Rehabilitation clinics want people with paralysed legs to stand and walk early in their treatment, with their hands free. For this they need a self-balancing lower-body exoskeleton: a walking machine that straps onto the patient, gets up from a chair, walks and turns without crutches. One therapist sets it to the wearer, who moves across into it from a wheelchair while it sits. An overhead safety line follows every session.

Each machine is made to order for one clinic, about 25 a year, by a precision machining firm with two fitters. No single tool may cost more than €2,000. Parts and materials should stay under €60,000 a machine.

It works indoors on level floors. It is wiped down between patients, and whatever touches the skin must be washable. IEC 80601-2-78 applies.

| Need | Target or limit |
|---|---|
| Wearer | up to 100 kg |
| Hip to knee | 390 to 450 mm |
| Knee to sole of the shoe | 490 to 540 mm |
| Hip breadth | up to 380 mm |
| Machine with battery | 80 kg at most |
| Doorway, standing straight | 800 mm clear |
| Sitting | hips and knees bend to 95° |
| Getting up | slowly, from level thighs, with the heaviest wearer |
| Stop or loss of power | holds a standing pose |
| Rescue | staff can free the legs for 5 minutes with the main battery dead |
| Supply | 48 V, one hour's training per charge |
| Safety line | its hook carries machine and wearer together |

**Design reasoning**

**What the legs must carry**

My mass sum ends near 90 kg (see the check), so I size for 190 kg, or 1.86 kN on one foot. The feet stand 125 mm from the middle. About 1.5 kN of this rests on the standing hip, because that leg carries itself.

**1. Six driven axes a leg**

Without crutches, the machine must place each foot at any position and angle. That takes six axes a leg: three at the hip, one at the knee and two at the ankle. Leaving out hip rotation would save two drives, but the machine could then turn only by scuffing its feet.

**2. Hip axes that do not meet**

Three axes through the hip joint would be simplest to control. The rotation drive would then stand on the flexion drum: 80 mm of drum and 128 mm of housing, over 200 mm above the hip, where the wearer's arms hang and where he slides across. I put abduction behind the pelvis, 89 mm from the middle, and rotation 150 mm behind the hip. Only flexion lies beside the hip joint itself.

The price is a twisted link. The neck of the hip yoke lies 145 mm outboard of the foot's centre: 1.86 kN × 0.145 m = 270 N·m with the leg upright. I allow 500 N·m for walking. At its lowest section, 37 × 28 mm, that gives about 77 MPa of shear in 7075-T6, before bending is added. Both together, with the notches at the neck's blends, must be checked for fatigue before release.

**3. Hip breadth against the doorway**

The flexion drive uses a flat strain wave gear, 22 mm shorter than the normal set of its size. With the long one, the gap between the drums would fall from 432 to 388 mm, leaving a 380 mm wearer 4 mm a side. The hip pads bring the gap to 348 mm for slim wearers and pull off for broad ones.

**4. Eight drives from one kit**

Hips and knees use closed cartridges with the same motor, brake, rotor shaft, end cap and servo board. Only the gear end differs. This serves the cost aim: the shop makes eight shafts and eight caps a machine, each to one drawing.

The motor gives 1.45 N·m rated and 4.7 N·m peak, and turns at up to 4,600 rpm. The controller limits the joints as follows:

| Joint | Gear | Rated / peak | Speed |
|---|---|---|---|
| Abduction | 32, 160:1 | 174 / 350 N·m | 115°/s |
| Rotation | 25, 120:1 | 87 / 180 N·m | 115°/s |
| Flexion | 32 flat, 160:1 | 151 / 220 N·m | 172°/s |
| Knee | 25, 120:1 | 87 / 217 N·m | 230°/s |

- Balancing on one leg, with the foot drawn in under the pelvis, takes about 200 N·m at abduction: above its rating, but well below its peak. In walking a leg stands alone at most half the time, which heats the drive like about 140 N·m; the controller must limit longer stands on one leg.
- Flexion at its rating holds 1.5 kN up to 100 mm ahead of the hip.
- The knee is the weak joint. A flat size 32 would raise the steady rating, but add only 3 N·m of peak torque and lose speed. The long one would reach 350 N·m, but adds 870 g of gear and bearing a leg and 28 mm of diameter. I drew the 25, but it is too weak for getting up, so both knees must take the long 32, and the parts around it must be redrawn to suit. It too is slower, 172°/s at most, but a step bends the knee only 42° in 0.8 s.

A crossed roller bearing at each output takes the tilting load. Steel blocks stop each of these joints 2.5° past its range.

**5. Ankle motors in the calf**

A cartridge on the ankle would put 118 mm of drive beside the foot and swing its mass at every step. Instead, two 400 W motors hang in the calf box. Each turns a 16 × 10 ball screw through a 26:36 belt and works a push rod to the heel. Together the rods pitch the foot; in opposition they roll it.

One screw gives 0.9 N·m × 36/26 × 2π / 10 mm, about 700 N after losses. Two at a lever of 173 mm make 240 N·m in pitch. The controller uses 120 steady and 180 peak. That balances 1.86 kN standing 64 mm from the ankle axis for long, and 97 mm for a moment.

**6. Lengths set by a screw**

Thigh and shank are bars sliding in channels, each moved by an M12 screw that locks itself. Pins in holes would give steps only, and would let go when pulled. The thigh runs from 380 to 460 mm and the knee stands 480 to 550 mm above the tread. At full length, 106 mm of thigh bar and 78 mm of shank bar remain in their channels. An adjustable guide strip takes out the play. The thigh's knob faces forward, so it looks up when the machine sits.

**7. Holding still, and letting go**

All twelve motors have spring-applied brakes. At the knee, 2.5 N·m × 120 = 300 N·m, above the drive's own peak; with the long 32 it is 400 against 350. The stop button's two channels and the computer's heartbeat go to a safety board, and either channel cuts the drive power.

A separate 48 V, 0.3 Ah pack opens the brakes while a recessed button is held. Twelve coils of about 8 W draw 2 A, so it lasts about 9 minutes.

**8. Wiring through the joints**

At 48 V the currents are high, so four fused trunks leave the back unit, two a leg. They pass through 13 mm tubes in the hip drives, where no bend can snag them. From the knee one jacketed loop hangs free to the calf box.

**9. Feet that feel the floor**

Each sole plate hangs on four 5 kN force sensors alone, so the controller sees where the load stands. A keel under the foot plate carries forefoot load back to the heel bracket.

**Making 25 a year**

- Hip, leg and foot links: 7075-T6 milled from block or plate. Dies for forging them would break the tool limit.
- Housings, flanges, tubes and shafts: turned; housings and flanges are then drilled.
- Back frame: sawn 6061 tube and bar.
- Covers, cuff shells, heel cups and two small holders: sintered PA12, painted. They come in 27 shapes, and injection moulds for them would also break the limit. Walls are 2.5 mm on most covers, with screw bosses grown in.
- Lids, strips, stop blocks: laser-cut.
- Linings, straps, most pads: cut flat. The linings and the bands' cloth covers cling to hook-and-loop tape and come off to be washed.
- Bought: motors, gears, bearings, brakes, ball screws, rails, sensors, battery, computer, buckles.

**Putting it together**

1. Build and run in the eight cartridges on the bench.
2. Bolt both abduction drives into the pelvis beam; add uprights, top bar and tray, then the pelvis's rear cover, which the hip arms would block later.
3. Add hip arms with rotation drives, then yokes with flexion drives.
4. Build thighs with their knees, set the guide strips, bolt them on.
5. Build shanks, ankle drives and feet, fit the push rods, and bolt each lower leg to its knee.
6. Lay the cables, then fit the other covers, cuffs and vest.
7. Test the stop and rescue circuits; proof-load the eye bolt.

For service, the battery comes out through the rear shell after two screws, and each cartridge's board lies behind a cover that unscrews.

**Check against the brief**

- Wearer of 100 kg: met for standing on straight knees, where 0.93 kN a foot, 36 mm outside the abduction axis, takes at most 33 N·m of its 174; walking to be tested. Long standing on bent knees can exceed their 87 N·m rating; the long 32 raises it to 174.
- Leg lengths: met as drawn, 380 to 460 and 480 to 550 mm. The long 32, 14 mm larger in radius, would stop the thigh at 394, so the thigh's channel must end 4 mm higher to keep 390; 102 mm of bar then remain in it at full length.
- Hip breadth: met with the pads off, 432 mm between the drums and 408 mm between the covers of the rotation drives behind them.
- Mass: missed. Pelvis 18.0 kg plus two legs of 36.2 kg is about 90 kg. Brakes and length guides are part of the price. The larger knees make it at least 92 kg and raise the loads above by 1 to 2%. No cheap change saves 12 kg: can the clinic's staff and overhead line take this weight?
- Doorway: met, 712 mm over the left hip and the hand control on the right thigh.
- Sitting: met, knee 110°, hip 115°. A buckle on the thigh would touch the vest at about 103°, and past that the drive would press it into a belly that may feel nothing, so the thigh straps close with hook-and-loop, like the calf straps. The hip keeps its 115°, because getting up needs the lean; how hard the thighs then press on a large belly is to be tested.
- Moving across from a wheelchair: not shown. In sitting the thigh covers stand 148 mm above the hip joint, their knobs 155 mm. A way over them, by board or hoist, must be found before release. Setting by one therapist is to be tried as well.
- Getting up: missed for the heaviest wearer. I estimate 220 to 260 N·m a knee against 217; he needs a higher seat or help from the line until the knees give 350 and the hip's 115°, which is 25° of lean over level thighs, is shown to bring his weight over his feet.
- Holding a standing pose: met by the brakes. Stopped in mid-step, the machine relies on the safety line.
- Rescue: about 9 minutes by calculation, to be tested, as is the force staff need to turn the legs through their gears. The wearer must hang on the line first.
- Supply: 48 V met; one hour from 624 Wh to be tested.
- Safety line: the M12 eye bolt is enough at rest, 340 kg by DIN 580 against 192 kg. Eye bolt, top bar and uprights have to be worked out for a caught fall, then proof-loaded together.
- IEC 80601-2-78: to be tested.
- Washable: met for the thigh and shin linings, which pull off. Chest band and ankle bands are screwed on, so each has a pull-off cover of cloth, 2 mm thick. The cuffs' lining, 11 mm thick, would narrow the ankle's opening from 86 to 64 mm; the cover leaves 82. Back pad, chest panel, vest back and shoulder straps stay on the machine, so cleaning them is to be tested. Wiping down isn't shown: the pelvis's rear cover has open vents, and what lies behind them may need a shield.
- Cost: not costed; bought parts and materials must be priced before release. The shared cartridge parts, sintered covers and sawn frame serve it.
- Tool limit: not costed. The only mould is a simple two-part one for the hip pad, which needs a quote.

**Open points**

The model that follows doesn't show these yet:

- Stronger knees with the shorter thigh channel: the thigh's ring, the shank's cup, the knee's covers and the cable's way round the larger drive have to be worked out afresh. This holds up release.
- Weight: the clinic must answer before parts are ordered.
- Moving across: a way over the thigh covers must be found before release.

design.py (build123d, millimetres) builds the pieces and their assembly, and ends with product, the parts list, where each made piece names the folder of its shop programs. Its other words: bodies: what moves as one, the first standing still; joins: how the copies of a body hold; joints: a tree, each at 0 in the pose drawn; stops: copies that meet at the end of a range; loops: pins that close a linkage; couples: gears, screws, belts and cables; cables: drawn only; order: each copy with the way it comes from, and how far; show: about six seconds of the product at work; carries: the load of its use; yearly: how many are made in a year; spec: the ratings, loads, sizes and flows of such a product; drives: what moves each axis; tools: tool points with their payload; balances: it walks, flies, swims or balances; tolerances: datums, sizes and fits that matter, by piece. Part 1 of 6:

FILE: design.py
"""Self-balancing lower-body exoskeleton with twelve driven joints.

x is the wearer's left, y points backward, z up. Leg pieces are drawn for the left leg, standing straight:
hip and thigh pieces from the hip axis, sliders from the knee axis, all below from the ankle's centre.
"""

import math
from collections import defaultdict
from contextlib import contextmanager
from dataclasses import dataclass, replace
from functools import cache

from build123d import *


# ---------------------------------------------------------------- axes
J1_X, J1_FACE = 89, 272  # hip abduction: its axis, and the y of its output face
J2_X, J2_Y, J2_FACE = 270, 150, -28  # hip rotation: its axis, and the z of its output face
J3_FACE, J4_FACE = 320, 222  # hip flexion and knee: the x of their output faces
THIGH, THIGH_RANGE = 410, (380, 460)
SHANK, SHANK_RANGE = 410, (380, 450)
LEG_X, ANKLE_H = 125, 165
SLANT = 38  # the subtalar axis rises from heel to instep
RANGES = {"hip abduction": (-10, 17), "hip rotation": (-10, 20), "hip flexion": (-15, 115),
          "knee": (0, 110), "ankle pitch": (-9, 16), "ankle roll": (-18, 18)}
POSE = {"left": (-1, -7, 20, 28), "right": (1, 9, 15.5, 29.7)}

# ---------------------------------------------------------------- fits and fasteners
# Every screw in metal is set with a sealing thread locker; those of the drives and ankles are class 10.9 or better, at their full torque
SLIP, WIDE_SLIP, PRESS, BOND = 0.03, 0.08, 0.02, 0.06  # on the diameter; the wide one is H7/f7 on 100 to 130
JOURNAL = 0.01  # k5, under a bearing's inner ring
LEAD_IN = 0.5
PLAY = 0.2  # under a lid, or under a cap that clamps a bearing
WALL, SEAM, SEAM_LINE = 2.5, 0.5, 0.8  # of the covers; a seam line is as wide as deep
BOSS_D, BOSS_FLOOR = 14, 3  # under a cover's screw
PITCH = {3: 0.5, 4: 0.7, 5: 0.8, 6: 1, 8: 1.25, 10: 1.5, 12: 1.75}
TAP_DRILL = {3: 2.5, 4: 3.3, 5: 4.2, 6: 5, 8: 6.8, 10: 8.5, 12: 10.2}
CLEAR = {3: 3.4, 4: 4.5, 5: 5.5, 6: 6.6, 8: 9}
CAP_HEAD = {3: (5.5, 2.5), 4: (7, 3), 5: (8.5, 4), 6: (10, 5), 8: (13, 6)}  # ISO 4762: head, key
BUTTON_HEAD = {3: (5.7, 2), 4: (7.6, 2.5), 5: (9.5, 3), 6: (10.5, 4), 10: (17.5, 6)}  # ISO 7380: head, key
SUNK_HEAD = 2.24  # ISO 10642: head over thread
WIDE_WASHER, STRAP_WASHER = (6.4, 18, 1.6), (4.3, 12, 1)  # ISO 7093
RIVET_NUT = {4: (6.1, 4.5, 10.5), 6: (9.1, 5.5, 14)}  # flush type, as set: hole, start of its thread, length
PANEL_NUT_H, CLAMP_L = 5, 16
DOWEL_PRESS, DOWEL_SLIP = 0.03, 0.02
BOARD_T, BOARD_HOLE, BOARD_CORNER, SPACER_H, STANDOFF_SEAT = 1.6, 3.2, 3, 3, 5.4


# ---------------------------------------------------------------- drive cartridges
@dataclass(frozen=True)
class Gear:
    """The gear end of a cartridge. z = 0 is the circular spline's seat; the output lies toward -z, the motor toward +z."""

    name: str
    size: int
    ratio: int
    spline: tuple  # circular spline: outside, inside, width
    spline_screws: tuple  # head, thread, length, circle, count
    length: float  # from the seat to the flexspline's boss
    boss_d: float
    boss_screws: tuple  # thread, length, circle, count
    boss_dowels: tuple  # circle, count
    roller: tuple  # crossed roller bearing: bore, outside, width
    face: float  # z of the output face
    lip_z: float  # of the end of the lip that holds the crossed roller's inner ring
    output_circle: tuple  # circle, count of M6
    outside: float
    pilot: float  # in its link, H7
    pilot_end: float
    link_circle: float  # eight M5
    web_d: float  # of the recess in the motor housing's wall

    @property
    def roller_z(self):
        return self.face + OUTPUT_SPACER

    @property
    def spigot_z(self):
        return self.roller_z + self.roller[2]

    @property
    def flange_z(self):
        return self.spigot_z + SPIGOT_L

    @property
    def link_z(self):
        return self.flange_z + FLANGE_T

    @property
    def waist_z(self):
        return self.pilot_end + MOTOR_TAPER_L + 1


OUTPUT_SPACER, SPIGOT_L, FLANGE_T, RING_T = 4, 6, 5, 22
ROLLER_NIP = 0.04  # the output flange is faced this much short of the measured inner ring and spacer, and so clamps them
SMALL = Gear("25", 25, 120, (85, 64, 10), ("Cap", 4, 20, 75, 16), 37, 40, (6, 16, 30, 8), (33, 4), (70, 100, 13), -47, -16, (54, 6), 122, 98, 5, 110, 68)
LARGE = Gear("32", 32, 160, (110, 83, 14), ("Cap", 5, 25, 100, 16), 44, 52, (8, 16, 40, 8), (0, 0), (90, 130, 16), -55, -27, (74, 8), 150, 120, 14, 140, 78)
FLAT = replace(LARGE, name="32 flat", spline=(110, 83, 8), spline_screws=("Sunk", 4, 16, 100, 16), length=22, boss_d=54, boss_screws=(6, 16, 42, 11), face=-33, lip_z=-8.5)  # its short cup leaves room for the hips
BOSS_DOWEL, CLOSING_ANGLE, CLOSING_GRIP = (4, 12), 55, 16  # two M3 keep a cartridge shut until it is bolted into its link
BOSS_DOWEL_ROOM, BOSS_ZONE = 0.12, 0.03  # the register centres the flexspline; retaining compound beds the dowels in its holes
FLEX_BOSS_T, OUTPUT_PILOT, OUTPUT_PILOT_L = 7, 22, 3
DOWEL_D, DOWEL_L = 6, 12
# Steel blocks on the cartridge's face, which the driven link meets squarely just past each end of its range
STOP_ANGLES = {"hip abduction": (214, 342.5), "hip rotation": (173, 367), "hip flexion": (10, 270), "knee": (173,)}
STOP_W, STOP_T, OVERTRAVEL = 12, 7.94, 2.5
STOP_ARCS = {25: (27, 13), 32: (21, 10)}  # by size: of a block, and between its two screws
BOARD_ANGLES = {"hip abduction": 90, "hip rotation": 0, "hip flexion": -90, "knee": 0}  # each board's inlet faces the trunk that arrives
MOTOR_BODY_D, MOTOR_WALL_Z, MOTOR_END_Z, MOTOR_TAPER_L = 97, 11, 52.5, 5
MOTOR_WAIST_D, MOTOR_WAIST_END = 90, 40  # the body is thick only at its end, under the cap's screws
MOTOR_HUB_D, MOTOR_WEB = 44, 4  # between the rotor bearing's hub and the gear's screws the wall is a web
STATOR_D, STATOR_BORE, STATOR_Z = 85, 53, (17, 30)
ROTOR_D, ROTOR_BORE, ROTOR_Z = 52, 36, (16, 31)
ROTOR_BEARING, ROTOR_BEARING_Z = (25, 37, 7), (4, 42)  # 6805
WAVE_WASHER = (31, 36.5, 0.6)
LIP_SEAL, V_RING_H = (25, 32, 4), 4.5
SHAFT_BORE, SHAFT_END_D, SHAFT_SHOULDER, SHAFT_Z = 19, 24, 28, (-13, 54)
WAVE_FLATS, WAVE_ROOM, WAVE_Z = 22, 0.12, -1  # retaining compound fills the room at the flats; the round centres the wave generator
BRAKE_D, BRAKE_HUB_D, BRAKE_FLATS, BRAKE_HUB_Z, BRAKE_DISC_Z, BRAKE_CIRCLE = 68, 32, 29, (32, 41), (38, 40), 56
CAP_HUB_D, CAP_Z, CAP_CIRCLE = 43, (51, 56), 91
LEAD_SLOT, LEAD_SLOT_R, LEAD_SLOT_ANGLE = (16, 8), 37.5, -26  # in the end cap; the motor's and the brake's sleeved leads pass it with their plugs
O_CORD, O_GROOVE = 1.5, (2, 1.2)  # groove: wide, deep
TUBE_D, TUBE_BORE, TUBE_END_Z = 17.462, 13, 56.5  # the loom runs free in the middle of the bore, and each XT30 and signal plug passes it
TUBE_BEARING, TUBE_BEARING_Z = (15, 21, 4), 50  # 6702
CODE_Z, OUTPUT_RING_D, READ_HEAD_R = (56.3, 57.7), 29, 11.24  # both code rings end 0.4 under their chips; the iC-MU's radius for 32 pole pairs
MOTOR_RING, MOTOR_RING_HUB = (30, 38), 33
SERVO_D, SERVO_FLATS, SERVO_CORNER = 96, 80, (28.5, -10)  # the leads rise past the corner that is cut away
SERVO_SCREWS = [(x, y) for x in (-22, 22) for y in (-32, 32)]
THERMAL_PAD, BRIDGE_AT = (20, 16), (31.5, 5.7)  # the pad leads the bridge's heat into the metal behind the board
SERVO_Z = CAP_Z[1] + SPACER_H
LID_Z, LID_BOSS_D, LID_FLOOR = 71, 9.5, 6  # the cover over a cartridge's board

J1 = Plane((J1_X, J1_FACE + LARGE.face, 0), (0, 0, 1), (0, -1, 0)).location
J2 = Pos(J2_X, J2_Y, J2_FACE - SMALL.face)
J3 = Plane((J3_FACE + FLAT.face, 0, 0), (0, 1, 0), (-1, 0, 0)).location
J4 = Plane((J4_FACE - SMALL.face, 0, 0), (0, 1, 0), (1, 0, 0)).location

# ---------------------------------------------------------------- pelvis and back frame
BEAM_REAR = J1.position.Y - LARGE.link_z
BEAM_FRONT = BEAM_REAR - RING_T
BEAM_WEB = [(-89, -68), (89, -68), (126, 40), (116, 150, 12), (-116, 150, 12), (-126, 40)]
BEAM_WINDOWS = [(-82, -28, 80, 138), (28, 82, 80, 138), (-14, 14, -42, 76)]
UPRIGHT_X, UPRIGHT, UPRIGHT_Z = 100, (25.4, 50.8, 3.175), (82, 573)  # tube: across, deep, wall
UPRIGHT_Y, UPRIGHT_FRONT = BEAM_FRONT - UPRIGHT[1] / 2, BEAM_FRONT - UPRIGHT[1]
UPRIGHT_BOLTS_Z, TRAY_SCREWS_Z, SHELL_SCREWS_Z, VEST_SCREWS_Z = (98, 136), (176, 525), (235, 490), (208, 262)
TOP_BAR, TOP_BAR_BOLTS_Y, EYE_THREAD = (44.45, 25.4), (-12, 12), 12  # deep, high
TOP_BAR_HALF, TOP_BAR_Z = UPRIGHT_X - UPRIGHT[0] / 2, UPRIGHT_Z[1] - TOP_BAR[1] / 2
TRAY_T, TRAY_HALF, TRAY_Z, TRAY_WINDOW = 1.9, 112, (160, 538), (-62, 62, 362, 394)
TRAY_CUTOUTS = [(-36, 36, 408, 484), (-80, -10, 496, 528)]
BATTERY, BATTERY_Z, BATTERY_GRIP = (154, 60, 180), 266, 7  # it ends flush with the rear shell, and comes out through it
BATTERY_SCREWS = [(0, BATTERY_Z + z) for z in (-80, 80)]
DOCK, DOCK_AT = (52, 28, 16), (-36, 348)
DOCK_SCREWS = [(DOCK_AT[0] + x, DOCK_AT[1]) for x in (-19, 19)]
COMPUTER, COMPUTER_Z = (150, 36, 90), 445
COMPUTER_SCREWS = [(x, COMPUTER_Z + z) for x in (-66, 66) for z in (-36, 36)]
POWER_BOARD, POWER_BOARD_Z = (150, 120), 266
SAFETY_BOARD, SAFETY_BOARD_Z = (100, 60), 450
SWITCH_PAD, SWITCHES_AT = (72, 42), (-34, 1)  # a gap pad leads the main switches' heat into the tray
RESCUE_PACK, RESCUE_AT = (72, 26, 42), (48, 515)  # it opens the brakes when all else is dead
RESCUE_SCREWS = [(RESCUE_AT[0] + x, RESCUE_AT[1]) for x in (-28, 28)]
BOARD_INSET = 5  # from a board's edges to its screws
IMU, IMU_FOOT, IMU_Z, IMU_SCREWS_X = (42, 12, 28), 3, 95, (-15, 15)

# ---------------------------------------------------------------- back unit
BACK_FRONT, BACK_REAR, PELVIS_REAR, PELVIS_SPLIT = 138, 228, 268, 200
PELVIS_R, PELVIS_SHOULDER, PELVIS_TOP, PELVIS_EDGE = 82, (126, 20), 168, 14  # shoulder: x of its centre, radius
PELVIS_FRONT_SCREWS = [(-16, 122), (16, 122), (-16, -56), (16, -56)]
PELVIS_REAR_SCREWS = [*PELVIS_FRONT_SCREWS, (-UPRIGHT_X, 117), (UPRIGHT_X, 117)]
VENT_R, VENT_PITCH, VENT_X, VENT_Z = 3, (10, 7), (30, 126), (109, 144)
BACK_ROWS = [(PELVIS_TOP, 134), (582, 125)]  # z, half width
BACK_CORNER, BACK_CAP_Z, BACK_CAP_EDGE = 15, 545, 11
BACK_CAP_SCREWS_X = (-55, 55)
BACK_FLARE = [(BACK_REAR - WALL, 0), (PELVIS_REAR - PELVIS_EDGE, 0), (PELVIS_REAR - PELVIS_EDGE, 1.5), (BACK_REAR, 6, 12), (BACK_REAR, 20), (BACK_REAR - WALL, 20)]  # the rear shell runs out onto the pelvis cover
HANDLE_D, HANDLE_REACH, HANDLE_Z, HANDLE_R, HANDLE_THREAD_L = 22.225, 92, (195, 345), 45, 20
STOP_BUTTON_Z, STOP_BUTTON_D, FITTING_DEPTH = 518, 22, 20
PANEL = {"Stop button": (0, STOP_BUTTON_Z), "Main switch": (-50, STOP_BUTTON_Z), "Rescue button": (50, STOP_BUTTON_Z), "Charging socket": (-17, 378)}  # in the rear shell
KEYPAD, KEYPAD_AT, KEYPAD_TAIL = (34, 150), (173, 435), 13
BACK_TAPER = (BACK_ROWS[0][1] - BACK_ROWS[1][1]) / (BACK_ROWS[1][0] - PELVIS_TOP - SEAM)
KEYPAD_SEAT = Plane((-BACK_ROWS[1][1] - BACK_TAPER * (BACK_ROWS[1][0] - KEYPAD_AT[1]), *KEYPAD_AT), (0, -1, 0), (-1, 0, BACK_TAPER)).location
LEAD_OUTLETS = [(-62, 378), (40, 378)]  # the thin lead that hangs over the domes
REMOTE_OUTLET = (-70, 366)

# ---------------------------------------------------------------- hips
ARM_T, ARM_Z, ARM_HUB_D, ARM_LUG = 20, (-28, 40), 100, (74, 10)  # the lug meets the stop blocks: radius, thick
ARM_PLAN = [(J1_X, J1_FACE), (181, J1_FACE, 24), (224, 224, 30), (230, 180), (280, 205), (193, J1_FACE + ARM_T, 36), (J1_X, J1_FACE + ARM_T)]
ARM_COVER_SEAT = Plane((236, 249, 30), z_dir=(1, 1, 0)).location
DOME_R, DOME_RIM, DOME_CROWN = 81, 299, 321
DOME_SCREWS = [(J1_X, -36), (J1_X, 36)]
ARM_COVER_ROWS = [(96, 236, 309, -77, 62, 3.5), (145, 236, 312, -68, 55, 4), (185, 214, 309, -56, 56, 4.5), (228, 160, 280, -46, 78, 5),
                  (270, 116, 243, -41, 85, 5), (300, 104, 220, -39, 85, 5), (322, 100, 200, -38, 82, 5)]
ARM_COVER_SEAM, ARM_COVER_END, ARM_COVER_BEVEL = 174, 304, 0.5  # the bevel as a share of the half height
ARM_COVER_OPEN = [(0, 269.5), (179, 269.5), (220, 222), (222, 60), (0, 60)]
TURRET_R, TURRET_CORNER, TURRET_TOP, TURRET_EDGE, TURRET_SEAM = 66, 50, 100, 12, 184
TURRET_SLOT, TURRET_SLOT_TOP = [(221, 186), (284, 186), (284, 230), (221, 230)], 62
TURRET_PANEL_Z, TURRET_NOTCH = (24, 62), (20, 8, 20)  # the seams across its outer rear corner, and the notch above them: wide, deep, high
TURRET_CORNER_SEAT = Pos(J2_X + TURRET_R - TURRET_CORNER, J2_Y + TURRET_R - TURRET_CORNER) * Rot(0, 0, 45) * Pos(TURRET_CORNER, 0)
YOKE_X = J3.position.X - FLAT.link_z  # the ring's outer face
YOKE_PAD_D, YOKE_PAD_T, YOKE_GRIP, YOKE_EAR_T = 82, 28, 16, 10
# In single stance 500 N m twist the neck between ring and pad at every step
YOKE_NECK_W, YOKE_BLEND, YOKE_ROOT_ANGLES = 37, 30, (-56, 8)  # the neck's full width runs on round this arc of the ring
YOKE_KEEL, YOKE_KEEL_Y, YOKE_GUSSET_Y = 8, (74, 96), 78
HIP_GUARD_R, HIP_GUARD_GAP, HIP_GUARD_RELIEF = 65.5, 62, (47.5, 110)  # round the rotation's stops: its radius, the angle left open for the neck, radius and angle of the room for the neck's blends
HIP_GUARD_CIRCLE, HIP_GUARD_SCREWS = 108, (-55, -38, 38, 55)  # angles from the middle of the yoke's ear
DRUM_R, DRUM_EDGE, DRUM_SLOT_X = 80, 20, 236  # the trunks enter by the slot for the yoke's neck
HIP_PAD_D, HIP_PAD_T, HIP_PAD_AT = 176, 42, (10, 16)  # without the pads there are 432 between the drums
DISC_RIM, DISC_CROWN = 335, 347
DISC_SCREWS = [(-37, 0), (37, 0), (0, 37), (0, -50)]
SKIRT_ROWS = [(-144, -66, 42, 319), (-121, -70, 52, 342), (-70, -73, 56, 342), (-25, -70, 68, 340)]  # z, front, rear, outer x

# ---------------------------------------------------------------- thighs
HEAD_D, HEAD_T, HEAD_GRIP, HEAD_EAR_R = 100, 18, 7, 76
HEAD_GROOVE = [(4, 4), (-41, 49), (-49, 41), (-4, -4)]  # for the knee's trunk
NECK_HALF, NECK_FILLET, NECK_HEEL_Z = 46, 10, -118
THIGH_BAR_X, THIGH_BAR_HALF, THIGH_BAR_TOP = (238, 290), 28, 250
THIGH_BAR_POCKET, THIGH_BAR_WEB = (-21, 21, 104, 228), (260, 265)
STRIP_T, STRIP_ROOM, THIGH_STRIP, SHANK_STRIP = 1.9, 2, (30, 160), (20, 76)  # guide strips: one is glued, the other is a gib that is set free of play
GIB_LOCATOR, GIB_DOG, GIB_ADJUSTER, GIB_TIP = (6, 10), (4, 1.5), (8, 8), (5.5, 1)  # thread and length, then the point of each
THIGH_LOCATOR_Z, THIGH_ADJUSTERS = -208, [(y, z) for y in (-24, 24) for z in (-218, -296)]
SHANK_LOCATOR_Z, SHANK_ADJUSTERS = 217, [(y, z) for y in (-17, 17) for z in (218, 279)]
CHANNEL_X, CHANNEL_HALF, CHANNEL_Z, NECK_Z = (THIGH_BAR_X[0] - PLAY, 297), 40, (-316, -92), -110
THIGH_CLAMP, CLAMP_FROM_END = (275, -304), 11
NOTCH_X, BUTTON_NOTCH_Z = 258, -290
CHANNEL_WINDOWS = [(-18, 18, -200, -126), (-18, 18, -292, -218)]
LID_T, THIGH_LID_WINDOW = 6.35, (-24, 24, -200, -116)
THIGH_LID_SCREWS = [(y, z) for y in (-35, 35) for z in (-222, -252, -282)] + [(-35, -102), (35, -102)]
THIGH_COVER_SCREWS = [(y, z) for y in (-35, 35) for z in (-160, -288)]
POD_X, POD_FRONT, POD_REAR, POD_BOTTOM, POD_EDGE, POD_SEAM = (228, 316), -148, 43, -336, 9, -137
HOOD_TOP, HOOD_R, HOOD_REAR = -22, 38, -68
POD_RIBS_Z, POD_RIB_FRONT = (-192, -224, -256), 14
TOP_PLATE_T = 9
TOP_PLATE_SCREWS = [(x, y) for x in (254, 290) for y in (-22, 22)]
THIGH_SPINDLE = (272, -112)
NUT_ARM_T = 14
THIGH_ARM_PLAN = [(239, 24, 3), (239, -60, 20), (260, -124, 8), (284, -124, 8), (284, -102, 8), (257, -52, 20), (257, 24, 3)]
THIGH_ARM_SCREWS = [(248, -17), (248, 17)]
SPINDLE_THREAD, SPINDLE_L, SPINDLE_COLLAR, SPINDLE_JOURNAL, KNOB_BORE = 12, 122, (18, 4), 13, 10
ANGLE_GEAR, ANGLE_GEAR_HUB, ANGLE_GEAR_Z, ANGLE_GEAR_SCREWS = (54, 32, 42), 30, 35, [(-22, 0), (22, 0)]
SPINDLE_RELIEF = (9.4, 5)  # DIN 76: across, wide
KNOB_D, KNOB_H, KNOB_FLUTE, KNOB_PIN = 40, 10, 14, (4, 30)
KNOB_Z = TOP_PLATE_T + 0.1
THIGH_KNOB = Plane((0, POD_FRONT - THIGH_SPINDLE[1] + KNOB_Z + 3, ANGLE_GEAR_Z), (1, 0, 0), (0, -1, 0)).location
SCALE, SCALE_T, SCALE_HOLE_AT = (16, 108), 0.76, 8
SCALE_TICKS = [(24 + 5 * k, 6 if k % 2 else 12) for k in range(17)]  # place, length
SCALE_X, SCALE_START, SCALE_SINK = 247, 66, 1
KNEE_RING_X = J4.position.X + SMALL.link_z
KNEE_CAP_R, KNEE_CAP_EDGE, KNEE_SEAM, KNEE_INLET_Z, KNEE_DISC_T = 62, 11, 52, 38, 3
KNEE_OUTLET = Pos(0, -66.5, 50) * Rot(120, 0, 0)
KNEE_DISC_RIB, KNEE_SKIRT_ARC, KNEE_SKIRT_END = 8, (-25, 205), J4_FACE + 4  # the skirt closes the stop block's way

# ---------------------------------------------------------------- shanks
SHANK_BAR_T, SHANK_BAR_HALF, SHANK_BAR_END = 22, 25, -240
SHANK_BAR_X, SHANK_BAR_POCKET = J4_FACE - SHANK_BAR_T, (-17, 17, -218, -98)
KNEE_CUP_D, KNEE_GRIP, KNEE_DISC_SCREWS = 84, 11, [(-53, 0), (53, 0), (0, -53)]
KNEE_NOTCH_R, KNEE_NOTCH_DEPTH = 44, 7.5  # the stop block's way
FRAME_X, FRAME_TOP, FRAME_REAR, FRAME_FRONT = (60, J4_FACE - LEG_X + PLAY), 288, 78, -38
FRAME_LUG_Z, FRAME_HEEL_Z, SHANK_SPINDLE, SHANK_CLAMP = 246, 8, (86, -63), (86, 276)
FRAME_POCKET = [(34, 50, 10), (59, 50, 10), (59, 188, 10), (34, 188, 10)]
FRAME_RELIEF = [(-50, 40), (22, 40, 22), (56, 4), (90, 4), (90, -70), (-50, -70)]  # room for the ankle cross
FRAME_EAR_X, FRAME_EAR_Z = 68, -38  # the ear for the pitch stop is set back from the heel cup
SHANK_ARM_PLAN = [(76, 18, 3), (76, -74, 8), (96, -74, 8), (96, 18, 3)]
SHANK_ARM_SCREWS = [(86, -16), (86, -1)]
SHANK_LID_PLAN = [(FRAME_FRONT, 209, 4), (46, 209, 4), (46, FRAME_TOP, 4), (FRAME_FRONT, FRAME_TOP, 4)]
SHANK_LID_SCREWS = [(-32.5, 228), (-32.5, 246), (-32.5, 264), (36, 222), (36, 250), (36, 278)]
CALF_X, CALF_BEVEL = (-99, 109), 14
ROD_WINDOW_X = (38, 94)  # in the box's floor, for the whole swing of a push rod
CALF_SIDE = [(FRAME_REAR, 0), (203, 0), (203, 206), (FRAME_REAR, 242)]  # at the shortest shank the eave clears the thigh up to the knee's stop
CALF_WING = [(FRAME_REAR + 1, 0), (FRAME_REAR + 1, 235), (20, 284, 10), (-44, 280, 10), (-84, 238, 10), (-40, 176, 10), (58, 148, 14), (62, 6, 6)]
CALF_SIDE_SCREWS = [(62, 200), (69.5, 39)]
CALF_SLOPE = (CALF_SIDE[3][1] - CALF_SIDE[2][1]) / (CALF_SIDE[2][0] - FRAME_REAR)
CALF_INLET, SHELF_PASS = (62, 102), (14, 103)  # of the knee loop
INLET_SEAT = Plane((*CALF_INLET, CALF_SIDE[3][1] - CALF_SLOPE * (CALF_INLET[1] - FRAME_REAR)), (1, 0, 0), (0, CALF_SLOPE, 1)).location

# ---------------------------------------------------------------- ankle drives
CARRIER_T, CARRIER_X, CARRIER_Z = 8, (-94, 97), (4, 191)
CARRIER_REAR = FRAME_REAR + CARRIER_T
CARRIER_SCREWS = [(91, z) for z in (22, 56, 90, 124, 158)]
SHELF_Z, SHELF_REAR = (172, CARRIER_Z[1]), 197  # its front bar is the rail blocks' upper stop
DECK_Z, DECK_FRONT = (165, 184), (112, 116)  # behind the bar it steps down, and carries motors and thrust bearings: underside, top
SHELF_WINDOWS = [(-44, 44, 120, 148), (-87, -54, 164, 185), (54, 87, 164, 185)]
SHELF_POCKETS, SHELF_POCKET_FLOOR = [(-89, -60, 90, 110), (60, 89, 90, 110)], 5
SHELF_SCREWS = [(x, sum(SHELF_Z) / 2) for x in (-52, -32, 32, 52)]
CALF_REAR_SCREWS = [(x, sum(DECK_Z) / 2) for x in (-66, 66)]
CALF_DECK_SCREWS = [(155, sum(DECK_Z) / 2)]
GUARD_T, GUARD_TOP = 1.9, 239
ANKLE_BOARDS_Z = (47, 129)
ROD_X, SCREW_Y, ROD_Y, ROD_L = 70, 140, 176, 155
MOTOR_AT, MOTOR, MOTOR_PILOT, MOTOR_CIRCLE, MOTOR_SHAFT = (27, 172.3), (52, 140), 24, 40, (8, 43)
MOTOR_BRAKE = 44, 34  # the housing of brake and encoder, at the motor's tail
RAIL, RAIL_Z, RAIL_SINK, RAIL_SCREWS_Z = (15, 13, 167), 4, 5.3, (27.5, 87.5, 147.5)  # SHS15
BLOCK, BLOCK_H = (34, 64.4), 24  # SHS15V: it bears 175 N m in pitch, and a push rod asks 47 at most
BLOCK_SCREWS = [(x, z) for x in (-13, 13) for z in (-13, 13)]
BALL_SCREW_D, BALL_SCREW_LEAD, BALL_SCREW_Z = 16, 10, (2, 208)
NUT_D, NUT_L, NUT_FLANGE, NUT_CIRCLE = 28, 35, (48, 40, 10), 38  # DIN 69051 flange: across, flats, thick
CARRIAGE_T, CARRIAGE_HALF, CARRIAGE_PLATE, CARRIAGE_EAR_T = 18, 22, (6, 36), 12
CARRIAGE_TRAVEL = BALL_SCREW_Z[0] + NUT_L - CARRIAGE_T / 2, SHELF_Z[0] - BLOCK[1] / 2
THRUST_PAIR, THRUST_PLATE, THRUST_CIRCLE = (12, 28, 16), (23, 46, 3.42), 37  # two 7001
THRUST_NIP = 0.4  # the outer rings stand proud of the deck by more than their widths may lack, and the thrust plate bears on them alone
THRUST_TOP = DECK_Z[1] + THRUST_NIP
PULLEY_TEETH, PULLEY_SEAT, BELT_PITCH, BELT_Z, BELT_W = (26, 36), 10, 3, 197, 9  # HTD 3M
BELT_CENTRES, BELT_STEP = math.dist(MOTOR_AT, (ROD_X, SCREW_Y)), (PULLEY_TEETH[1] - PULLEY_TEETH[0]) * BELT_PITCH / math.tau
BELT_L = round(2 * BELT_CENTRES + sum(PULLEY_TEETH) * BELT_PITCH / 2 + BELT_STEP**2 / BELT_CENTRES)  # 67 teeth, taut with the motor in the middle of its shift
PULLEY_Z, PULLEY_HUB, SHAFT_FLAT = BELT_Z - BELT_W / 2 - 1.5, 6, 0.5
KEYS, KEY_L = {MOTOR_SHAFT[0]: 2, PULLEY_SEAT: 3}, 10  # DIN 6885, by shaft
MOTOR_SHIFT = 0.75  # each way in the shelf, to tension the belt
EYE_BALL, EYE_RING, EYE_SHANK = (20, 20), (28, 9), 46  # rod end: ball and its width, ring and its width, centre to tip
EYE_SEAT = 10.1, 18, 3  # a hardened washer spreads the pivot screw's force from the ball's collar over the aluminium
PUSH_ROD_D, PUSH_ROD_L, PUSH_ROD_THREAD_L = 15.875, 97, 21

# ---------------------------------------------------------------- ankles and feet
PITCH_FACE, ROLL_FACE = 80, 158  # from the ankle's centre to the face that carries each pin
ROLL_RISE = 11  # the subtalar axis passes this far from the pitch axis, and its drum leaves room for the heel
PIVOT_PAIR, PIVOT_GAP, PIVOT_D, PIVOT_CIRCLE, PIVOT_LIP = (25, 52, 30), 4, 66, 59, 46  # two 7205
PIVOT_END = PIVOT_GAP + PIVOT_PAIR[2]
PIN_SEAT, PIN_FLANGE, PIN_CIRCLE, PIN_HOLLOW = (32, 17), (60, 6), 45, (20, 16)  # six M6 draw the flange tight, and it takes the tilting moment
RETAINER_T, RETAINER_PILOT, RETAINER_CIRCLE, ENCODER_MAGNET, ANKLE_ENCODER, ENCODER_SINK = 5, 1, 17, (6, 2.5), (24, 2), 1
PIVOT_SPIGOT, PIVOT_LEAD_Z, PIVOT_CAP_FLOOR, PIVOT_CAP = 1.7, 5.3, 2, (9, 11)  # the cap's flange and crown
DRUM_ENDS = 1, PIVOT_END + PIVOT_SPIGOT - PLAY
CROSS_T, CROSS_NECK, CROSS_BEND, CROSS_HORN = 30, 40, (90, 48), 46
STOP_PIN_D, PITCH_STOP, ROLL_STOP = 12, (52, 45), (45, 35)  # the ankle's stop pins: radius from the axis, length
CROSS = Rot(-SLANT, 0, 0)
SUBTALAR = CROSS * Pos(0, 0, ROLL_RISE)  # its y runs down the subtalar axis
PITCH_STOP_ANGLE = math.degrees(math.asin(ROLL_RISE / PITCH_STOP[0]))  # the pin stands in the middle of the cross's arm
PITCH_PIVOT = Plane((PITCH_FACE, 0, 0), (0, 1, 0), (1, 0, 0)).location
ROLL_PIVOT = Plane((0, ROLL_FACE, ROLL_RISE), (1, 0, 0), (0, -1, 0)).location
HEEL_HALF, HEEL_T, HEEL_RISE = ROD_X - EYE_BALL[1] / 2 - EYE_SEAT[2], 28, 62
HEEL_NOTCH = 25, 40  # between the two lugs for the push rods: half width, its floor over the axis
HEEL_PIN = (SUBTALAR * Pos(0, ROLL_FACE + 16.5, 50)).position
HEEL_BOLTS = [(x, y) for x in (-40, 40) for y in (132, 150)]
FOOT_HALF, TOE_Y, HEEL_Y, TOE_R, HEEL_R = 61, -230, 163, 22, 8
SOLE_T, SOLE_PLATE_T, SOLE_FLOOR, SOLE_RIM, SOLE_RIB_H, FOOT_PLATE_T, TREAD_T = 6, 18, 5, 4, 8, 12, 2
FOOT_TOP = 38 - ANKLE_H
FOOT_UNDER = FOOT_TOP - FOOT_PLATE_T
SENSOR_D, SENSOR_H, SENSOR_THREAD_L = 32, 18, 8
SENSORS = [(x, y) for x in (-36, 36) for y in (-185, 78)]
SENSOR_Z = SOLE_T + SOLE_FLOOR - ANKLE_H
SOLE_RIB_Y, SOLE_SEAL_T = -90, 3
FOOT_KEEL, FOOT_KEEL_H = (-17, 17, -78, 153), 12  # it carries the forefoot's load back to the heel bracket
FOOT_POCKETS, FOOT_POCKET_DEPTH = [(-47, 47, -223, -205), (-14, 14, -201, -172), (-36, 36, -168, -102)], 7
KEEL_POCKETS, KEEL_POCKET_DEPTH = [(-53, -30, -76, 44), (30, 53, -76, 44)], 9  # on either side of the keel
FOOT_BOARD, FOOT_BOARD_Y, FOOT_LEAD = (64, 48), -135, (52, 58)
CUP_R, CUP_WALL, CUP_FRONT = 47, 4, -30
SEAT_BEHIND, SEAT_BELOW, SEAT_SLOPE = 70, 100, 4  # a shod ankle lies on the pitch axis: to the heel's wall, down to the tread, the tread's fall toward the toes
HEEL_CENTRE, ANKLE_CENTRE, CUP_LEAN_Z = (0, SEAT_BEHIND - CUP_R), (0, 12), (-52, -24)  # above the heel the cup leans in to the ankle band
BED = Pos(0, 0, -SEAT_BELOW - TREAD_T) * Rot(SEAT_SLOPE, 0, 0)  # the face under the tread
BED_INSET, BED_RIB_PITCH = 3, 23
CUP_SIDE = [(CUP_FRONT, FOOT_TOP), (80, FOOT_TOP), (80, 22), (42, 22, 8), (38, -74, 20), (CUP_FRONT, -80, 14)]
CUP_SCREWS = [(x, y) for x in (-BED_RIB_PITCH, BED_RIB_PITCH) for y in (-211, -14, 44)]

# ---------------------------------------------------------------- cuffs, straps and vest
WEBBING_T, CLOTH_T, FOAM_T, COVER_T = 2, 3, 8, 2
STRAP_W, LADDER_W, LADDER_PITCH = 38, 25, 4
BUCKLE_BASE_T, BUCKLE_T, BUCKLE_SINK = 1.52, 5.5, 0.3
RATCHET_BUCKLE = 30, 28
THIGH_CUFF, THIGH_PAD_R, THIGH_PAD_Z = (114, -30), 100, (-288, -138)
CUFF_WALL, PAD_ARC = 4, 356
LINING_TAPE = 25, 100, 1.5  # hook-and-loop: the linings pull off their shells to be washed
THIGH_SHELL_ARC, THIGH_SHELL_Z, THIGH_STRAP_W, THIGH_GAP_ANGLE, THIGH_TONGUE_ARC = (-10, 150), (-280, -152), 75, 260, 90
THIGH_SHELL_R = THIGH_PAD_R + CUFF_WALL / 2
THIGH_TAPES, SHIN_TAPES = (42, 118), (228, 362)
BOLSTER_T, BOLSTER_H, BOLSTER_ARC = 12, 30, (20, 160)
THIGH_BRACKET_T, THIGH_BRACKET_H, THIGH_BRACKET_Z = 11, 80, -194
THIGH_CUFF_SCREWS = [(275, THIGH_BRACKET_Z + z) for z in (-28, 0, 28)]
THIGH_BOW_T, THIGH_BOW_END, THIGH_SHELL_SCREWS = 8, 84, [(angle, z) for angle in (60, 100) for z in (-26, 26)]
SHIN_CUFF, SHIN_PAD_R, SHIN_PAD_Z = (108, -14), 70, (-186, -40)
SHIN_SHELL_ARC, SHIN_STRAP_W, SHIN_BAR_ARC, SHIN_BAR_Z = (200, 390), 50, (238, 332), (-124, -100)
SHIN_CUFF_SCREWS, SHIN_BLOCK_Z = [(-16, -77), (16, -77)], (-90, -63)
SHIN_BAR_T, SHIN_ROOT_ANGLE, SHIN_SHELL_SCREWS = 12, 288, [(265, -112), (325, -112), (295, -77)]
SHIN_MIDDLE, SHIN_LEVEL, SHIN_BAR_R = sum(SHIN_SHELL_ARC) / 2, sum(SHIN_PAD_Z) / 2, SHIN_PAD_R + CUFF_WALL + WEBBING_T
SHIN_BAND_ARC, SHIN_BAND_W = 290, 2 * SHIN_STRAP_W + 2  # it runs round the shell, and laps over both ends of the calf straps
ANKLE_BAND_T, ANKLE_BAND_Z, ANKLE_BUCKLE_ANGLE, ANKLE_GAP_ANGLE = 4, (-22, 40), 215, 238
ANKLE_LEVEL = sum(ANKLE_BAND_Z) / 2
ANKLE_POSTS, POST_HOLE = [(angle, ANKLE_LEVEL) for angle in (60, 80, 100, 120)], 5.5  # they bolt the band to the heel cup
POST_BARREL, POST_HEAD = (5.2, 7.5), (12, 1)  # across and long
INSTEP_Y, INSTEP_W, INSTEP_T, INSTEP_TOP, INSTEP_R = -105, 50, 4, -30, 50
INSTEP_SCREW_Z, INSTEP_HOLES, INSTEP_TAB_TOP = FOOT_TOP - FOOT_PLATE_T / 2, (-18, 0, 18), FOOT_TOP + 18
INSTEP_END = INSTEP_SCREW_Z - 14
LADDER_R, LADDER_TAIL = 38, (50, 85)  # the loose end: its slope, its length
VEST_HALF, VEST_Y, VEST_Z, VEST_T, VEST_R = 182, (-126, 128), (105, 278), CLOTH_T, (90, 75)  # radii: front, rear
VEST_H, VEST_PAD_T = VEST_Z[1] - VEST_Z[0], 6
BACK_PAD_HALF, BACK_PAD_Z = 116, (20, 400)
VEST_CLAMP_W, VEST_CLAMP_Z, VEST_CLAMP_R = 20, (125, 275), 6
VEST_TAPE, VEST_TAPE_Z = (16, 60), 160  # on each clamp, below its screws: it holds the chest cover
VEST_WING_Y, VEST_PANEL_Y = -36, 40  # the band's wings overlap the front panel: girths of 0.88 to 1.2 m
VEST_BUCKLE, VEST_BUCKLE_Y, VEST_BUCKLES_Z, VEST_SLOT = (46, 32, 9), 14, (150, 215), 25  # a buckle's half: wide, long, thick
CHEST_SEAM, CHEST_TAIL = (-50, -15), (22, 50)  # a strap is sewn on this arc of the panel's corner; its loose end: angle, length
BINDING_T, BINDING_W, HEM_W = 1, 36, 14
VEST_BACK_T, VEST_BACK_TOP, TRUNK_SENSOR, TRUNK_SENSOR_Z, VEST_MAGNET = 3, 500, (44, 9), 450, (25, 3)
TRUNK_SENSOR_FLAT = 16  # from its middle to the flat that keys it in its cradle
SHOULDER_X, SHOULDER_W, SHOULDER_TOP, KEEPER_SHARE = 92, STRAP_W, 548, 0.48  # the keeper lies this far down the slope of the chest
RING_W, RING_H, RING_WIRE, RING_Z, RING_TAB_W = 50, 40, 4, 300, 15
STRAP_Y = VEST_Y[0] - BINDING_T - WEBBING_T / 2
REMOTE, REMOTE_AT = (34, 100), (-98, -200)  # across, long; its foot on the right thigh cover
HOLSTER_H, HOLSTER_REACH = 40, 28
HOLSTER_FLOOR, HOLSTER_MAGNET, HOLSTER_MAGNET_X = 5, (8, 3), 9.5  # the magnet holds the hand control by its steel foot
HOLSTER_SEAT = Pos(POD_X[1] + HOLSTER_REACH, *REMOTE_AT) * Rot(0, 0, 180)
HOLSTER_SCREWS = [(REMOTE_AT[0], REMOTE_AT[1] + z) for z in (8, 30)]
REMOTE_LOOP_Z = -330

# ---------------------------------------------------------------- cables, and the mouths of their sockets on the boards
TRUNK_CORE_D = 3  # a trunk is three such cores: 2 x 2.5 mm2, and a signal cable of 6 x 0.14 mm2
LOOM_D, LOOP_D = 9.5, 7.5  # both trunks in a braided sleeve; one trunk in a jacket
LEAD_D, PHASE_D, WIRE_D = 4, 3, 2.5  # a motor's three 2.5 mm2 cores lie flat, side by side
CORE_D, XT90_PITCH, XT90_DEPTH = 4.5, 10.9, 24.6  # the battery's four 6 mm2 cores
XT60_PITCH, XT30_PITCH = 7.2, 5
GROMMETS = {WIRE_D: (4.5, 10.5), LEAD_D: (9, 12), LOOP_D: (13, 9)}  # by cable: seat, its depth; they are slit, and go on after the plug has passed
BUSHES = {"Loom bush": (LOOM_D, OUTPUT_PILOT, 8), "Trunk bush": (LOOP_D, OUTPUT_PILOT, 4), "Board bush": (LOOM_D + 1, TUBE_BORE, 2.4)}  # slit too: bore, seat, length
PLUG_H, SIGNAL_H = 4.5, 3  # a cable's middle over its board
PLUG_Z, SIGNAL_Z = (SERVO_Z + BOARD_T + height for height in (PLUG_H, SIGNAL_H))  # in a cartridge
LOOM_Z = PLUG_Z + 6  # over the sockets
IN_SOCKET, SIGNAL_IN, SIGNAL_OUT = (-14, -27), (-28, -20), (-11, 39)  # servo board
PHASE_SOCKET, BRAKE_SOCKET, ENCODER_SOCKETS = (31.5, 7), (23, -17), [(-39, -7), (-39, 7)]
PHASE_LEAD, BRAKE_LEAD = (35, -13.5), (31.7, -17)  # where they rise through the end cap
POWER_SOCKETS, BATTERY_SOCKETS, RESCUE_SOCKET_Z, SAFETY_SOCKET = {"safety": 7, "computer": 43}, (-49, -23), 40, 26
BATTERY_PINS = [x + side * XT90_PITCH / 2 for x in BATTERY_SOCKETS for side in (-1, 1)]
TRUNK_SOCKETS = {"right": {"knee": -52, "hip": -22}, "left": {"knee": 22, "hip": 52}}
TRUNK_SIGNAL_SHIFT = 15  # a trunk's signal socket lies this much nearer the board's middle
SENSOR_SOCKET_X, CALF_SLOT = 11, (20, 110)


# ================================================================ features
TOP = (Align.CENTER, Align.CENTER, Align.MAX)
WAYS = {"+X": (1, 0, 0), "-X": (-1, 0, 0), "+Y": (0, 1, 0), "-Y": (0, -1, 0), "+Z": (0, 0, 1), "-Z": (0, 0, -1)}


def across(axis, level):
    """The sketch plane across an axis. Its coordinates are (y, z) for X, (x, z) for Y and (x, y) for Z."""
    return {"X": Plane.YZ.offset(level), "Y": Plane.XZ.offset(-level), "Z": Plane.XY.offset(level)}[axis]


def polar(r, angle, centre=(0, 0)):
    return centre[0] + r * math.cos(math.radians(angle)), centre[1] + r * math.sin(math.radians(angle))


def bolt_circle(d, count, start=None):
    """Evenly spaced spots; without a start, +y lies midway between two of them."""
    start = 90 + 180 / count if start is None else start
    return [polar(d / 2, start + 360 * k / count) for k in range(count)]


def corner(before, at, after, r):
    """Start, middle and end of the arc that rounds a corner."""
    a, b = (before - at).normalized(), (after - at).normalized()
    half = math.radians(a.get_angle(b)) / 2
    return at + a * (r / math.tan(half)), at + (a + b).normalized() * (r / math.sin(half) - r), at + b * (r / math.tan(half))


def path(points, closed=False):
    """Lines and arcs through corners (u, v) or (u, v, radius)."""
    spots = [Vector(*p[:2]) for p in points]
    runs = [corner(spots[k - 1], spots[k], spots[(k + 1) % len(spots)], p[2]) if p[2:] and p[2] else (spots[k],) for k, p in enumerate(points)]
    edges = []
    for k, run in enumerate(runs):
        if len(run) == 3:
            edges.append(Edge.make_three_point_arc(*run))
        onward = runs[(k + 1) % len(runs)][0]
        if (closed or k < len(runs) - 1) and (onward - run[-1]).length > 1e-6:
            edges.append(Edge.make_line(run[-1], onward))
    return edges


def outline(points):
    face = Face(Wire(path(points, closed=True)))
    return face if face.normal_at().Z > 0 else Face(Wire(path(points[::-1], closed=True)))


def rect(u0, u1, v0, v1, r=0):
    return outline([(u0, v0, r), (u1, v0, r), (u1, v1, r), (u0, v1, r)])


def centred(w, h, r=0, at=(0, 0)):
    return rect(at[0] - w / 2, at[0] + w / 2, at[1] - h / 2, at[1] + h / 2, r)


def disc(d, at=(0, 0)):
    return Face(Wire.make_circle(d / 2, Plane((*at, 0))))


def hexagon(flats):
    return outline(bolt_circle(flats / math.cos(math.pi / 6), 6, 0))


def sector(r0, r1, start, end, at=(0, 0)):
    """Part of a ring, counter-clockwise from start to end."""
    outer, inner = ([polar(r, a, at) for a in (start, (start + end) / 2, end)] for r in (r1, r0))
    return Face(Wire([Edge.make_three_point_arc(*outer), Edge.make_line(outer[2], inner[2]),
                      Edge.make_three_point_arc(*inner[::-1]), Edge.make_line(inner[0], outer[0])]))


def hull(circles):
    """The taut outline round circles (u, v, radius), listed counter-clockwise."""
    pairs = list(zip(circles, circles[1:] + circles[:1]))
    normals = [math.degrees(math.atan2(b[1] - a[1], b[0] - a[0]) - math.acos((a[2] - b[2]) / math.dist(a[:2], b[:2]))) for a, b in pairs]
    edges = []
    for k, (a, b) in enumerate(pairs):
        sweep = (normals[k] - normals[k - 1]) % 360
        edges.append(Edge.make_three_point_arc(*(polar(a[2], normals[k - 1] + sweep * f, a) for f in (0, 0.5, 1))))
        edges.append(Edge.make_line(polar(a[2], normals[k], a), polar(b[2], normals[k], b)))
    return Face(Wire(edges))

def band(points, t):
    """The edge view of a strap of thickness t whose middle runs through the corners."""
    spots, sides = [Vector(*p[:2]) for p in points], {1: [], -1: []}
    ways = [(b - a).normalized() for a, b in zip(spots, spots[1:])]
    for p, spot, a, b in zip(points, spots, ways[:1] + ways, ways + ways[-1:]):
        left = Vector(0, 0, 1).cross(a + b) / (1 + a.dot(b))
        for side, edge in sides.items():
            q = spot + left * (side * t / 2)
            edge.append((q.X, q.Y, p[2] - side * math.copysign(t / 2, a.cross(b).Z) if p[2:] else 0))
    return outline(sides[-1] + sides[1][::-1])


def pad(axis, start, end, *faces, blend=0, mode=Mode.ADD):
    """Sketches the faces as one, blends the corners where they meet, and extrudes them along the axis."""
    with BuildSketch() as sketch:
        for face in faces:
            add(face)
        if blend:
            own = [Vector(v) for face in faces for v in face.vertices()]
            fillet([v for v in sketch.vertices() if all((Vector(v) - w).length > 1e-4 for w in own)], blend)
    return extrude(across(axis, min(start, end)) * sketch.sketch, abs(end - start), dir=WAYS["+" + axis], mode=mode)


def pocket(axis, start, end, *faces, blend=0):
    return pad(axis, start, end, *faces, blend=blend, mode=Mode.SUBTRACT)


def spun(section, at=Location(), mode=Mode.ADD):
    """Revolves a half section (radius, z) about the z of a place."""
    return revolve(at * (Plane.XZ * section), Axis.Z.located(at), mode=mode)


def turned(profile, at=Location(), mode=Mode.ADD):
    """Revolves the corners (diameter, z) or (diameter, z, chamfer)."""
    spots, points = [Vector(p[0] / 2, p[1]) for p in profile], []
    for k, p in enumerate(profile):
        ends = [spots[k] + (spots[j % len(spots)] - spots[k]).normalized() * p[2] for j in (k - 1, k + 1)] if p[2:] else [spots[k]]
        points += [(q.X, q.Y) for q in ends]
    return spun(outline(points), at, mode)


def sleeve(bore, outside, z0, z1, edge=0):
    broken = (edge,) if edge else ()
    return turned([(bore, z0, *broken), (outside, z0, *broken), (outside, z1, *broken), (bore, z1, *broken)])


def dome_section(r, base, rim, crown, edge):
    """Half section of a round cover: a wall up to the rim, and a crowned face."""
    bulge = (r * r + (crown - rim) ** 2) / (2 * (crown - rim))
    arc = Edge.make_three_point_arc((r, rim), (r / 2, crown - bulge + math.sqrt(bulge**2 - r * r / 4)), (0, crown))
    face = Face(Wire([*path([(0, crown), (0, base), (r, base), (r, rim)]), arc]))
    return face.fillet_2d(edge, [face.vertices().sort_by_distance((r, rim, 0))[0]])


def seats(way, level, spots, frame=Location()):
    """Places on a face, each with its z pointing out of the face along the way."""
    return [frame * Plane(across(way[1], level).from_local_coords(tuple(s)), z_dir=WAYS[way]).location for s in spots]


def raised(places, height):
    return [place * Pos(0, 0, height) for place in places]


def holes(places, d, depth):
    with Locations(*places):
        Cylinder(d / 2, depth, align=TOP, mode=Mode.SUBTRACT)


def tapped(places, thread, depth):
    """Blind threads, drilled three pitches deeper."""
    holes(places, thread, depth)
    holes(places, TAP_DRILL[thread], depth + 3 * PITCH[thread])


def bores(places, d, depth, mouth=LEAD_IN):
    for place in places:
        turned([(0, 0), (d + 2 * mouth, 0), (d, -mouth), (d, -depth), (0, -depth)], place, Mode.SUBTRACT)


def countersunk(places, thread, depth):
    bores(places, CLEAR[thread], depth, (SUNK_HEAD * thread - CLEAR[thread]) / 2)


def hollow(room, places, thread, boss=BOSS_D, floor=BOSS_FLOOR, reach=40):
    """Takes the room out of a cover, and leaves a boss with a sunk screw hole standing on each place."""
    add(room.cut(*(place * Solid.make_cylinder(boss / 2, reach) for place in places)), mode=Mode.SUBTRACT)
    holes(raised(places, reach), CLEAR[thread], reach)
    holes(raised(places, reach), BUTTON_HEAD[thread][0] + 0.8, reach - floor)


def seam_line(core, axis, level):
    """The line where two panels meet, all round a cover; core is the cover's body, inset by the line's depth."""
    sheet = Solid.extrude(across(axis, level - SEAM_LINE / 2) * centred(1000, 1000), Vector(WAYS["+" + axis]) * SEAM_LINE)
    add(sheet.cut(core), mode=Mode.SUBTRACT)


def grommet_boss(place, d):
    seat, deep = GROMMETS[d]
    turned([(0, 0), (seat + 2 * WALL, 0), (seat + 2 * WALL, -deep), (0, -deep)], place)
    holes([place], seat, deep + 2 * WALL)


def section(x, y0, y1, z0, z1, n):
    """A closed curve across X, bevelled at its lower rear corner; n is its fullness: 2 an ellipse, 6 nearly square."""
    spots = [polar(1, a) for a in range(180, 540, 10)]
    spots = [(u / (size := max((abs(u) ** n + abs(v) ** n) ** (1 / n), (u - v) / (2 - ARM_COVER_BEVEL))), v / size) for u, v in spots]
    points = [Vector(x, (y0 + y1 + u * (y1 - y0)) / 2, (z0 + z1 + v * (z1 - z0)) / 2) for u, v in spots]
    return Wire([Edge.make_spline(points, periodic=True, parameters=list(range(len(points) + 1)))])


def body(rows, wall=0):
    """A smooth solid along X through rows (x, y0, y1, z0, z1, fullness); with a wall, the room inside it."""
    wires = []
    for k, row in enumerate(rows):
        a, b = rows[max(k - 1, 0)], rows[min(k + 1, len(rows) - 1)]
        sizes = [row[i] + wall * math.hypot(1, (b[i] - a[i]) / (b[0] - a[0])) * (1 if i % 2 else -1) for i in range(1, 5)]
        wires.append(section(row[0] - wall * (row is rows[-1]), *sizes, row[5]))
    return Solid.make_loft(wires)


def other_hand(left):
    with BuildPart() as piece:
        add(left)
        mirror(about=Plane.YZ, mode=Mode.REPLACE)
    return piece.part


def link_seats(gear, frame):
    return seats("+Z", gear.link_z + RING_T, bolt_circle(gear.link_circle, 8), frame)


def output_seats(gear, frame, grip):
    return seats("-Z", gear.face - grip, bolt_circle(*gear.output_circle), frame)


def lid_seats(frame):
    return seats("+Z", CAP_Z[1], bolt_circle(CAP_CIRCLE, 4), frame)


def cartridge_seat(gear, frame):
    """In a link's ring: the H7 bore for a cartridge, and its screw holes."""
    bores(seats("-Z", gear.link_z, [(0, 0)], frame), gear.pilot, RING_T)
    holes(link_seats(gear, frame), CLEAR[5], RING_T)


def output_seat(gear, frame, thickness, grip):
    """In a link's hub: pilot bore, dowel hole and screw holes for an output flange."""
    holes(seats("+Z", gear.face, [(0, 0)], frame), OUTPUT_PILOT, thickness)
    holes(seats("+Z", gear.face, [(0, gear.output_circle[0] / 2)], frame), DOWEL_D + DOWEL_SLIP, thickness)
    holes(output_seats(gear, frame, thickness), CLEAR[6], thickness)
    if grip < thickness:
        holes(output_seats(gear, frame, thickness), 11, thickness - grip)


def stop_screws(gear, angle):
    return [polar(gear.link_circle / 2, angle + side * STOP_ARCS[gear.size][1] / 2) for side in (-1, 1)]


def stop_faces(joint, gear):
    """The angles, in the cartridge's frame, of the two faces with which a link meets its stop blocks."""
    (low, high), angles, room = RANGES[joint], STOP_ANGLES[joint], STOP_ARCS[gear.size][0] / 2 + OVERTRAVEL
    return angles[0] + room - low, angles[-1] - room - high


def closing_seats(gear, level):
    return seats("-Z", level, bolt_circle(gear.link_circle, 2, CLOSING_ANGLE))


def boss_dowel_seats(gear, level):
    return seats("+Z", level, bolt_circle(*gear.boss_dowels, 45))


def board_holes(size):
    return [(u * (size[0] / 2 - BOARD_INSET), v * (size[1] / 2 - BOARD_INSET)) for u in (-1, 1) for v in (-1, 1)]


def on_uprights(heights):
    return [(x, z) for x in (-UPRIGHT_X, UPRIGHT_X) for z in heights]


# ================================================================ covers
@cache
def pelvis_body(inset=0):
    x, r = PELVIS_SHOULDER
    with BuildPart() as skin:
        pad("Y", BACK_FRONT + inset, PELVIS_REAR - inset, hull([
            (-J1_X, 0, PELVIS_R - inset), (J1_X, 0, PELVIS_R - inset), (x, PELVIS_TOP - r, r - inset), (-x, PELVIS_TOP - r, r - inset)]))
        fillet(skin.faces().filter_by(Axis.Y).edges(), PELVIS_EDGE - inset)
    return skin.part


def pelvis_neck():
    """Opens the pelvis covers toward the back unit."""
    half = BACK_ROWS[0][1] - 2 * WALL
    pocket("Z", PELVIS_TOP - 2 * WALL, PELVIS_TOP, rect(-half, half, BACK_FRONT + PELVIS_EDGE, BACK_REAR - 2 * WALL, 8))


def make_pelvis_rear_cover():
    rows = range(VENT_Z[0], VENT_Z[1] + 1, VENT_PITCH[1])
    vents = [(side * x, z) for k, z in enumerate(rows) for x in range(VENT_X[0] + k % 2 * VENT_PITCH[0] // 2, VENT_X[1], VENT_PITCH[0]) for side in (-1, 1)]
    with BuildPart() as piece:
        add(pelvis_body())
        seam_line(pelvis_body(SEAM_LINE), "Z", 0)
        hollow(pelvis_body(WALL), seats("+Y", BEAM_REAR, PELVIS_REAR_SCREWS), 5)
        split(bisect_by=across("Y", PELVIS_SPLIT + SEAM), keep=Keep.BOTTOM)
        pelvis_neck()
        holes(seats("+Y", PELVIS_REAR, [(-J1_X, 0), (J1_X, 0)]), LARGE.outside + 2, PELVIS_EDGE)
        with BuildSketch(across("Y", PELVIS_REAR)):
            with Locations(*(v for v in vents if all(math.dist(v, s) > BOSS_D - 3 for s in PELVIS_REAR_SCREWS))):
                RegularPolygon(VENT_R, 3, rotation=-90)
        extrude(amount=WALL, mode=Mode.SUBTRACT)
    return piece.part


def make_pelvis_front_cover():
    with BuildPart() as piece:
        add(pelvis_body())
        split(bisect_by=across("Y", PELVIS_SPLIT))
        pad("Y", PELVIS_SPLIT, BEAM_FRONT, *(disc(BOSS_D, spot) for spot in PELVIS_FRONT_SCREWS))
        hollow(pelvis_body(WALL), seats("-Y", BEAM_FRONT, PELVIS_FRONT_SCREWS), 5, reach=BEAM_FRONT - BACK_FRONT)
        pelvis_neck()
    return piece.part


@cache
def back_body(inset=0):
    (low, wide), (high, narrow) = BACK_ROWS[0], BACK_ROWS[-1]
    with BuildPart() as skin:
        loft([across("Z", z) * rect(inset - half, half - inset, BACK_FRONT + inset, BACK_REAR - inset, BACK_CORNER - inset)
              for z, half in ((low + SEAM, wide), (high - inset, narrow))], ruled=True)
        fillet(skin.faces().sort_by(Axis.Z)[-1].edges(), BACK_CAP_EDGE - inset)
    return skin.part


def handle_notches():
    pocket("X", -VEST_HALF, VEST_HALF, *(disc(HANDLE_D + 2, (UPRIGHT_Y, z)) for z in HANDLE_Z))


def make_back_front_shell():
    with BuildPart() as piece:
        add(back_body())
        hollow(back_body(WALL), seats("-Y", UPRIGHT_FRONT - TRAY_T, on_uprights(SHELL_SCREWS_Z)), 4)
        split(bisect_by=across("Y", UPRIGHT_Y))
        split(bisect_by=across("Z", BACK_CAP_Z), keep=Keep.BOTTOM)
        handle_notches()
        for d, mode in ((BOSS_D, Mode.ADD), (CLEAR[6], Mode.SUBTRACT)):  # posts through the back pad, for the vest's screws
            pad("Y", VEST_Y[1], UPRIGHT_FRONT - TRAY_T, *(disc(d, spot) for spot in on_uprights(VEST_SCREWS_Z)), mode=mode)
        holes(raised([KEYPAD_SEAT * Pos(KEYPAD_TAIL, 0)], 1), 6, 2 * WALL)
    return piece.part


def make_back_rear_shell():
    half = BACK_ROWS[0][1] - BACK_CORNER - 1
    with BuildPart() as piece:
        add(back_body())
        pad("X", -half, half, Pos(0, PELVIS_TOP + SEAM) * outline(BACK_FLARE))
        hollow(back_body(WALL), seats("+Y", BEAM_FRONT, on_uprights(SHELL_SCREWS_Z)), 4)
        split(bisect_by=across("Y", UPRIGHT_Y + SEAM), keep=Keep.BOTTOM)
        split(bisect_by=across("Z", BACK_CAP_Z), keep=Keep.BOTTOM)
        handle_notches()
        holes(seats("+Y", BACK_REAR, PANEL.values()), STOP_BUTTON_D + 0.4, WALL)  # IEC 60947-5-1 panel holes
        holes(seats("+Y", BACK_REAR, [*LEAD_OUTLETS, REMOTE_OUTLET]), GROMMETS[LEAD_D][0], 2 * WALL)
        pocket("Y", BEAM_FRONT, PELVIS_REAR, centred(BATTERY[0] + 2 * SEAM, BATTERY[2] + 2 * SEAM, 5 + SEAM, (0, BATTERY_Z)))
    return piece.part
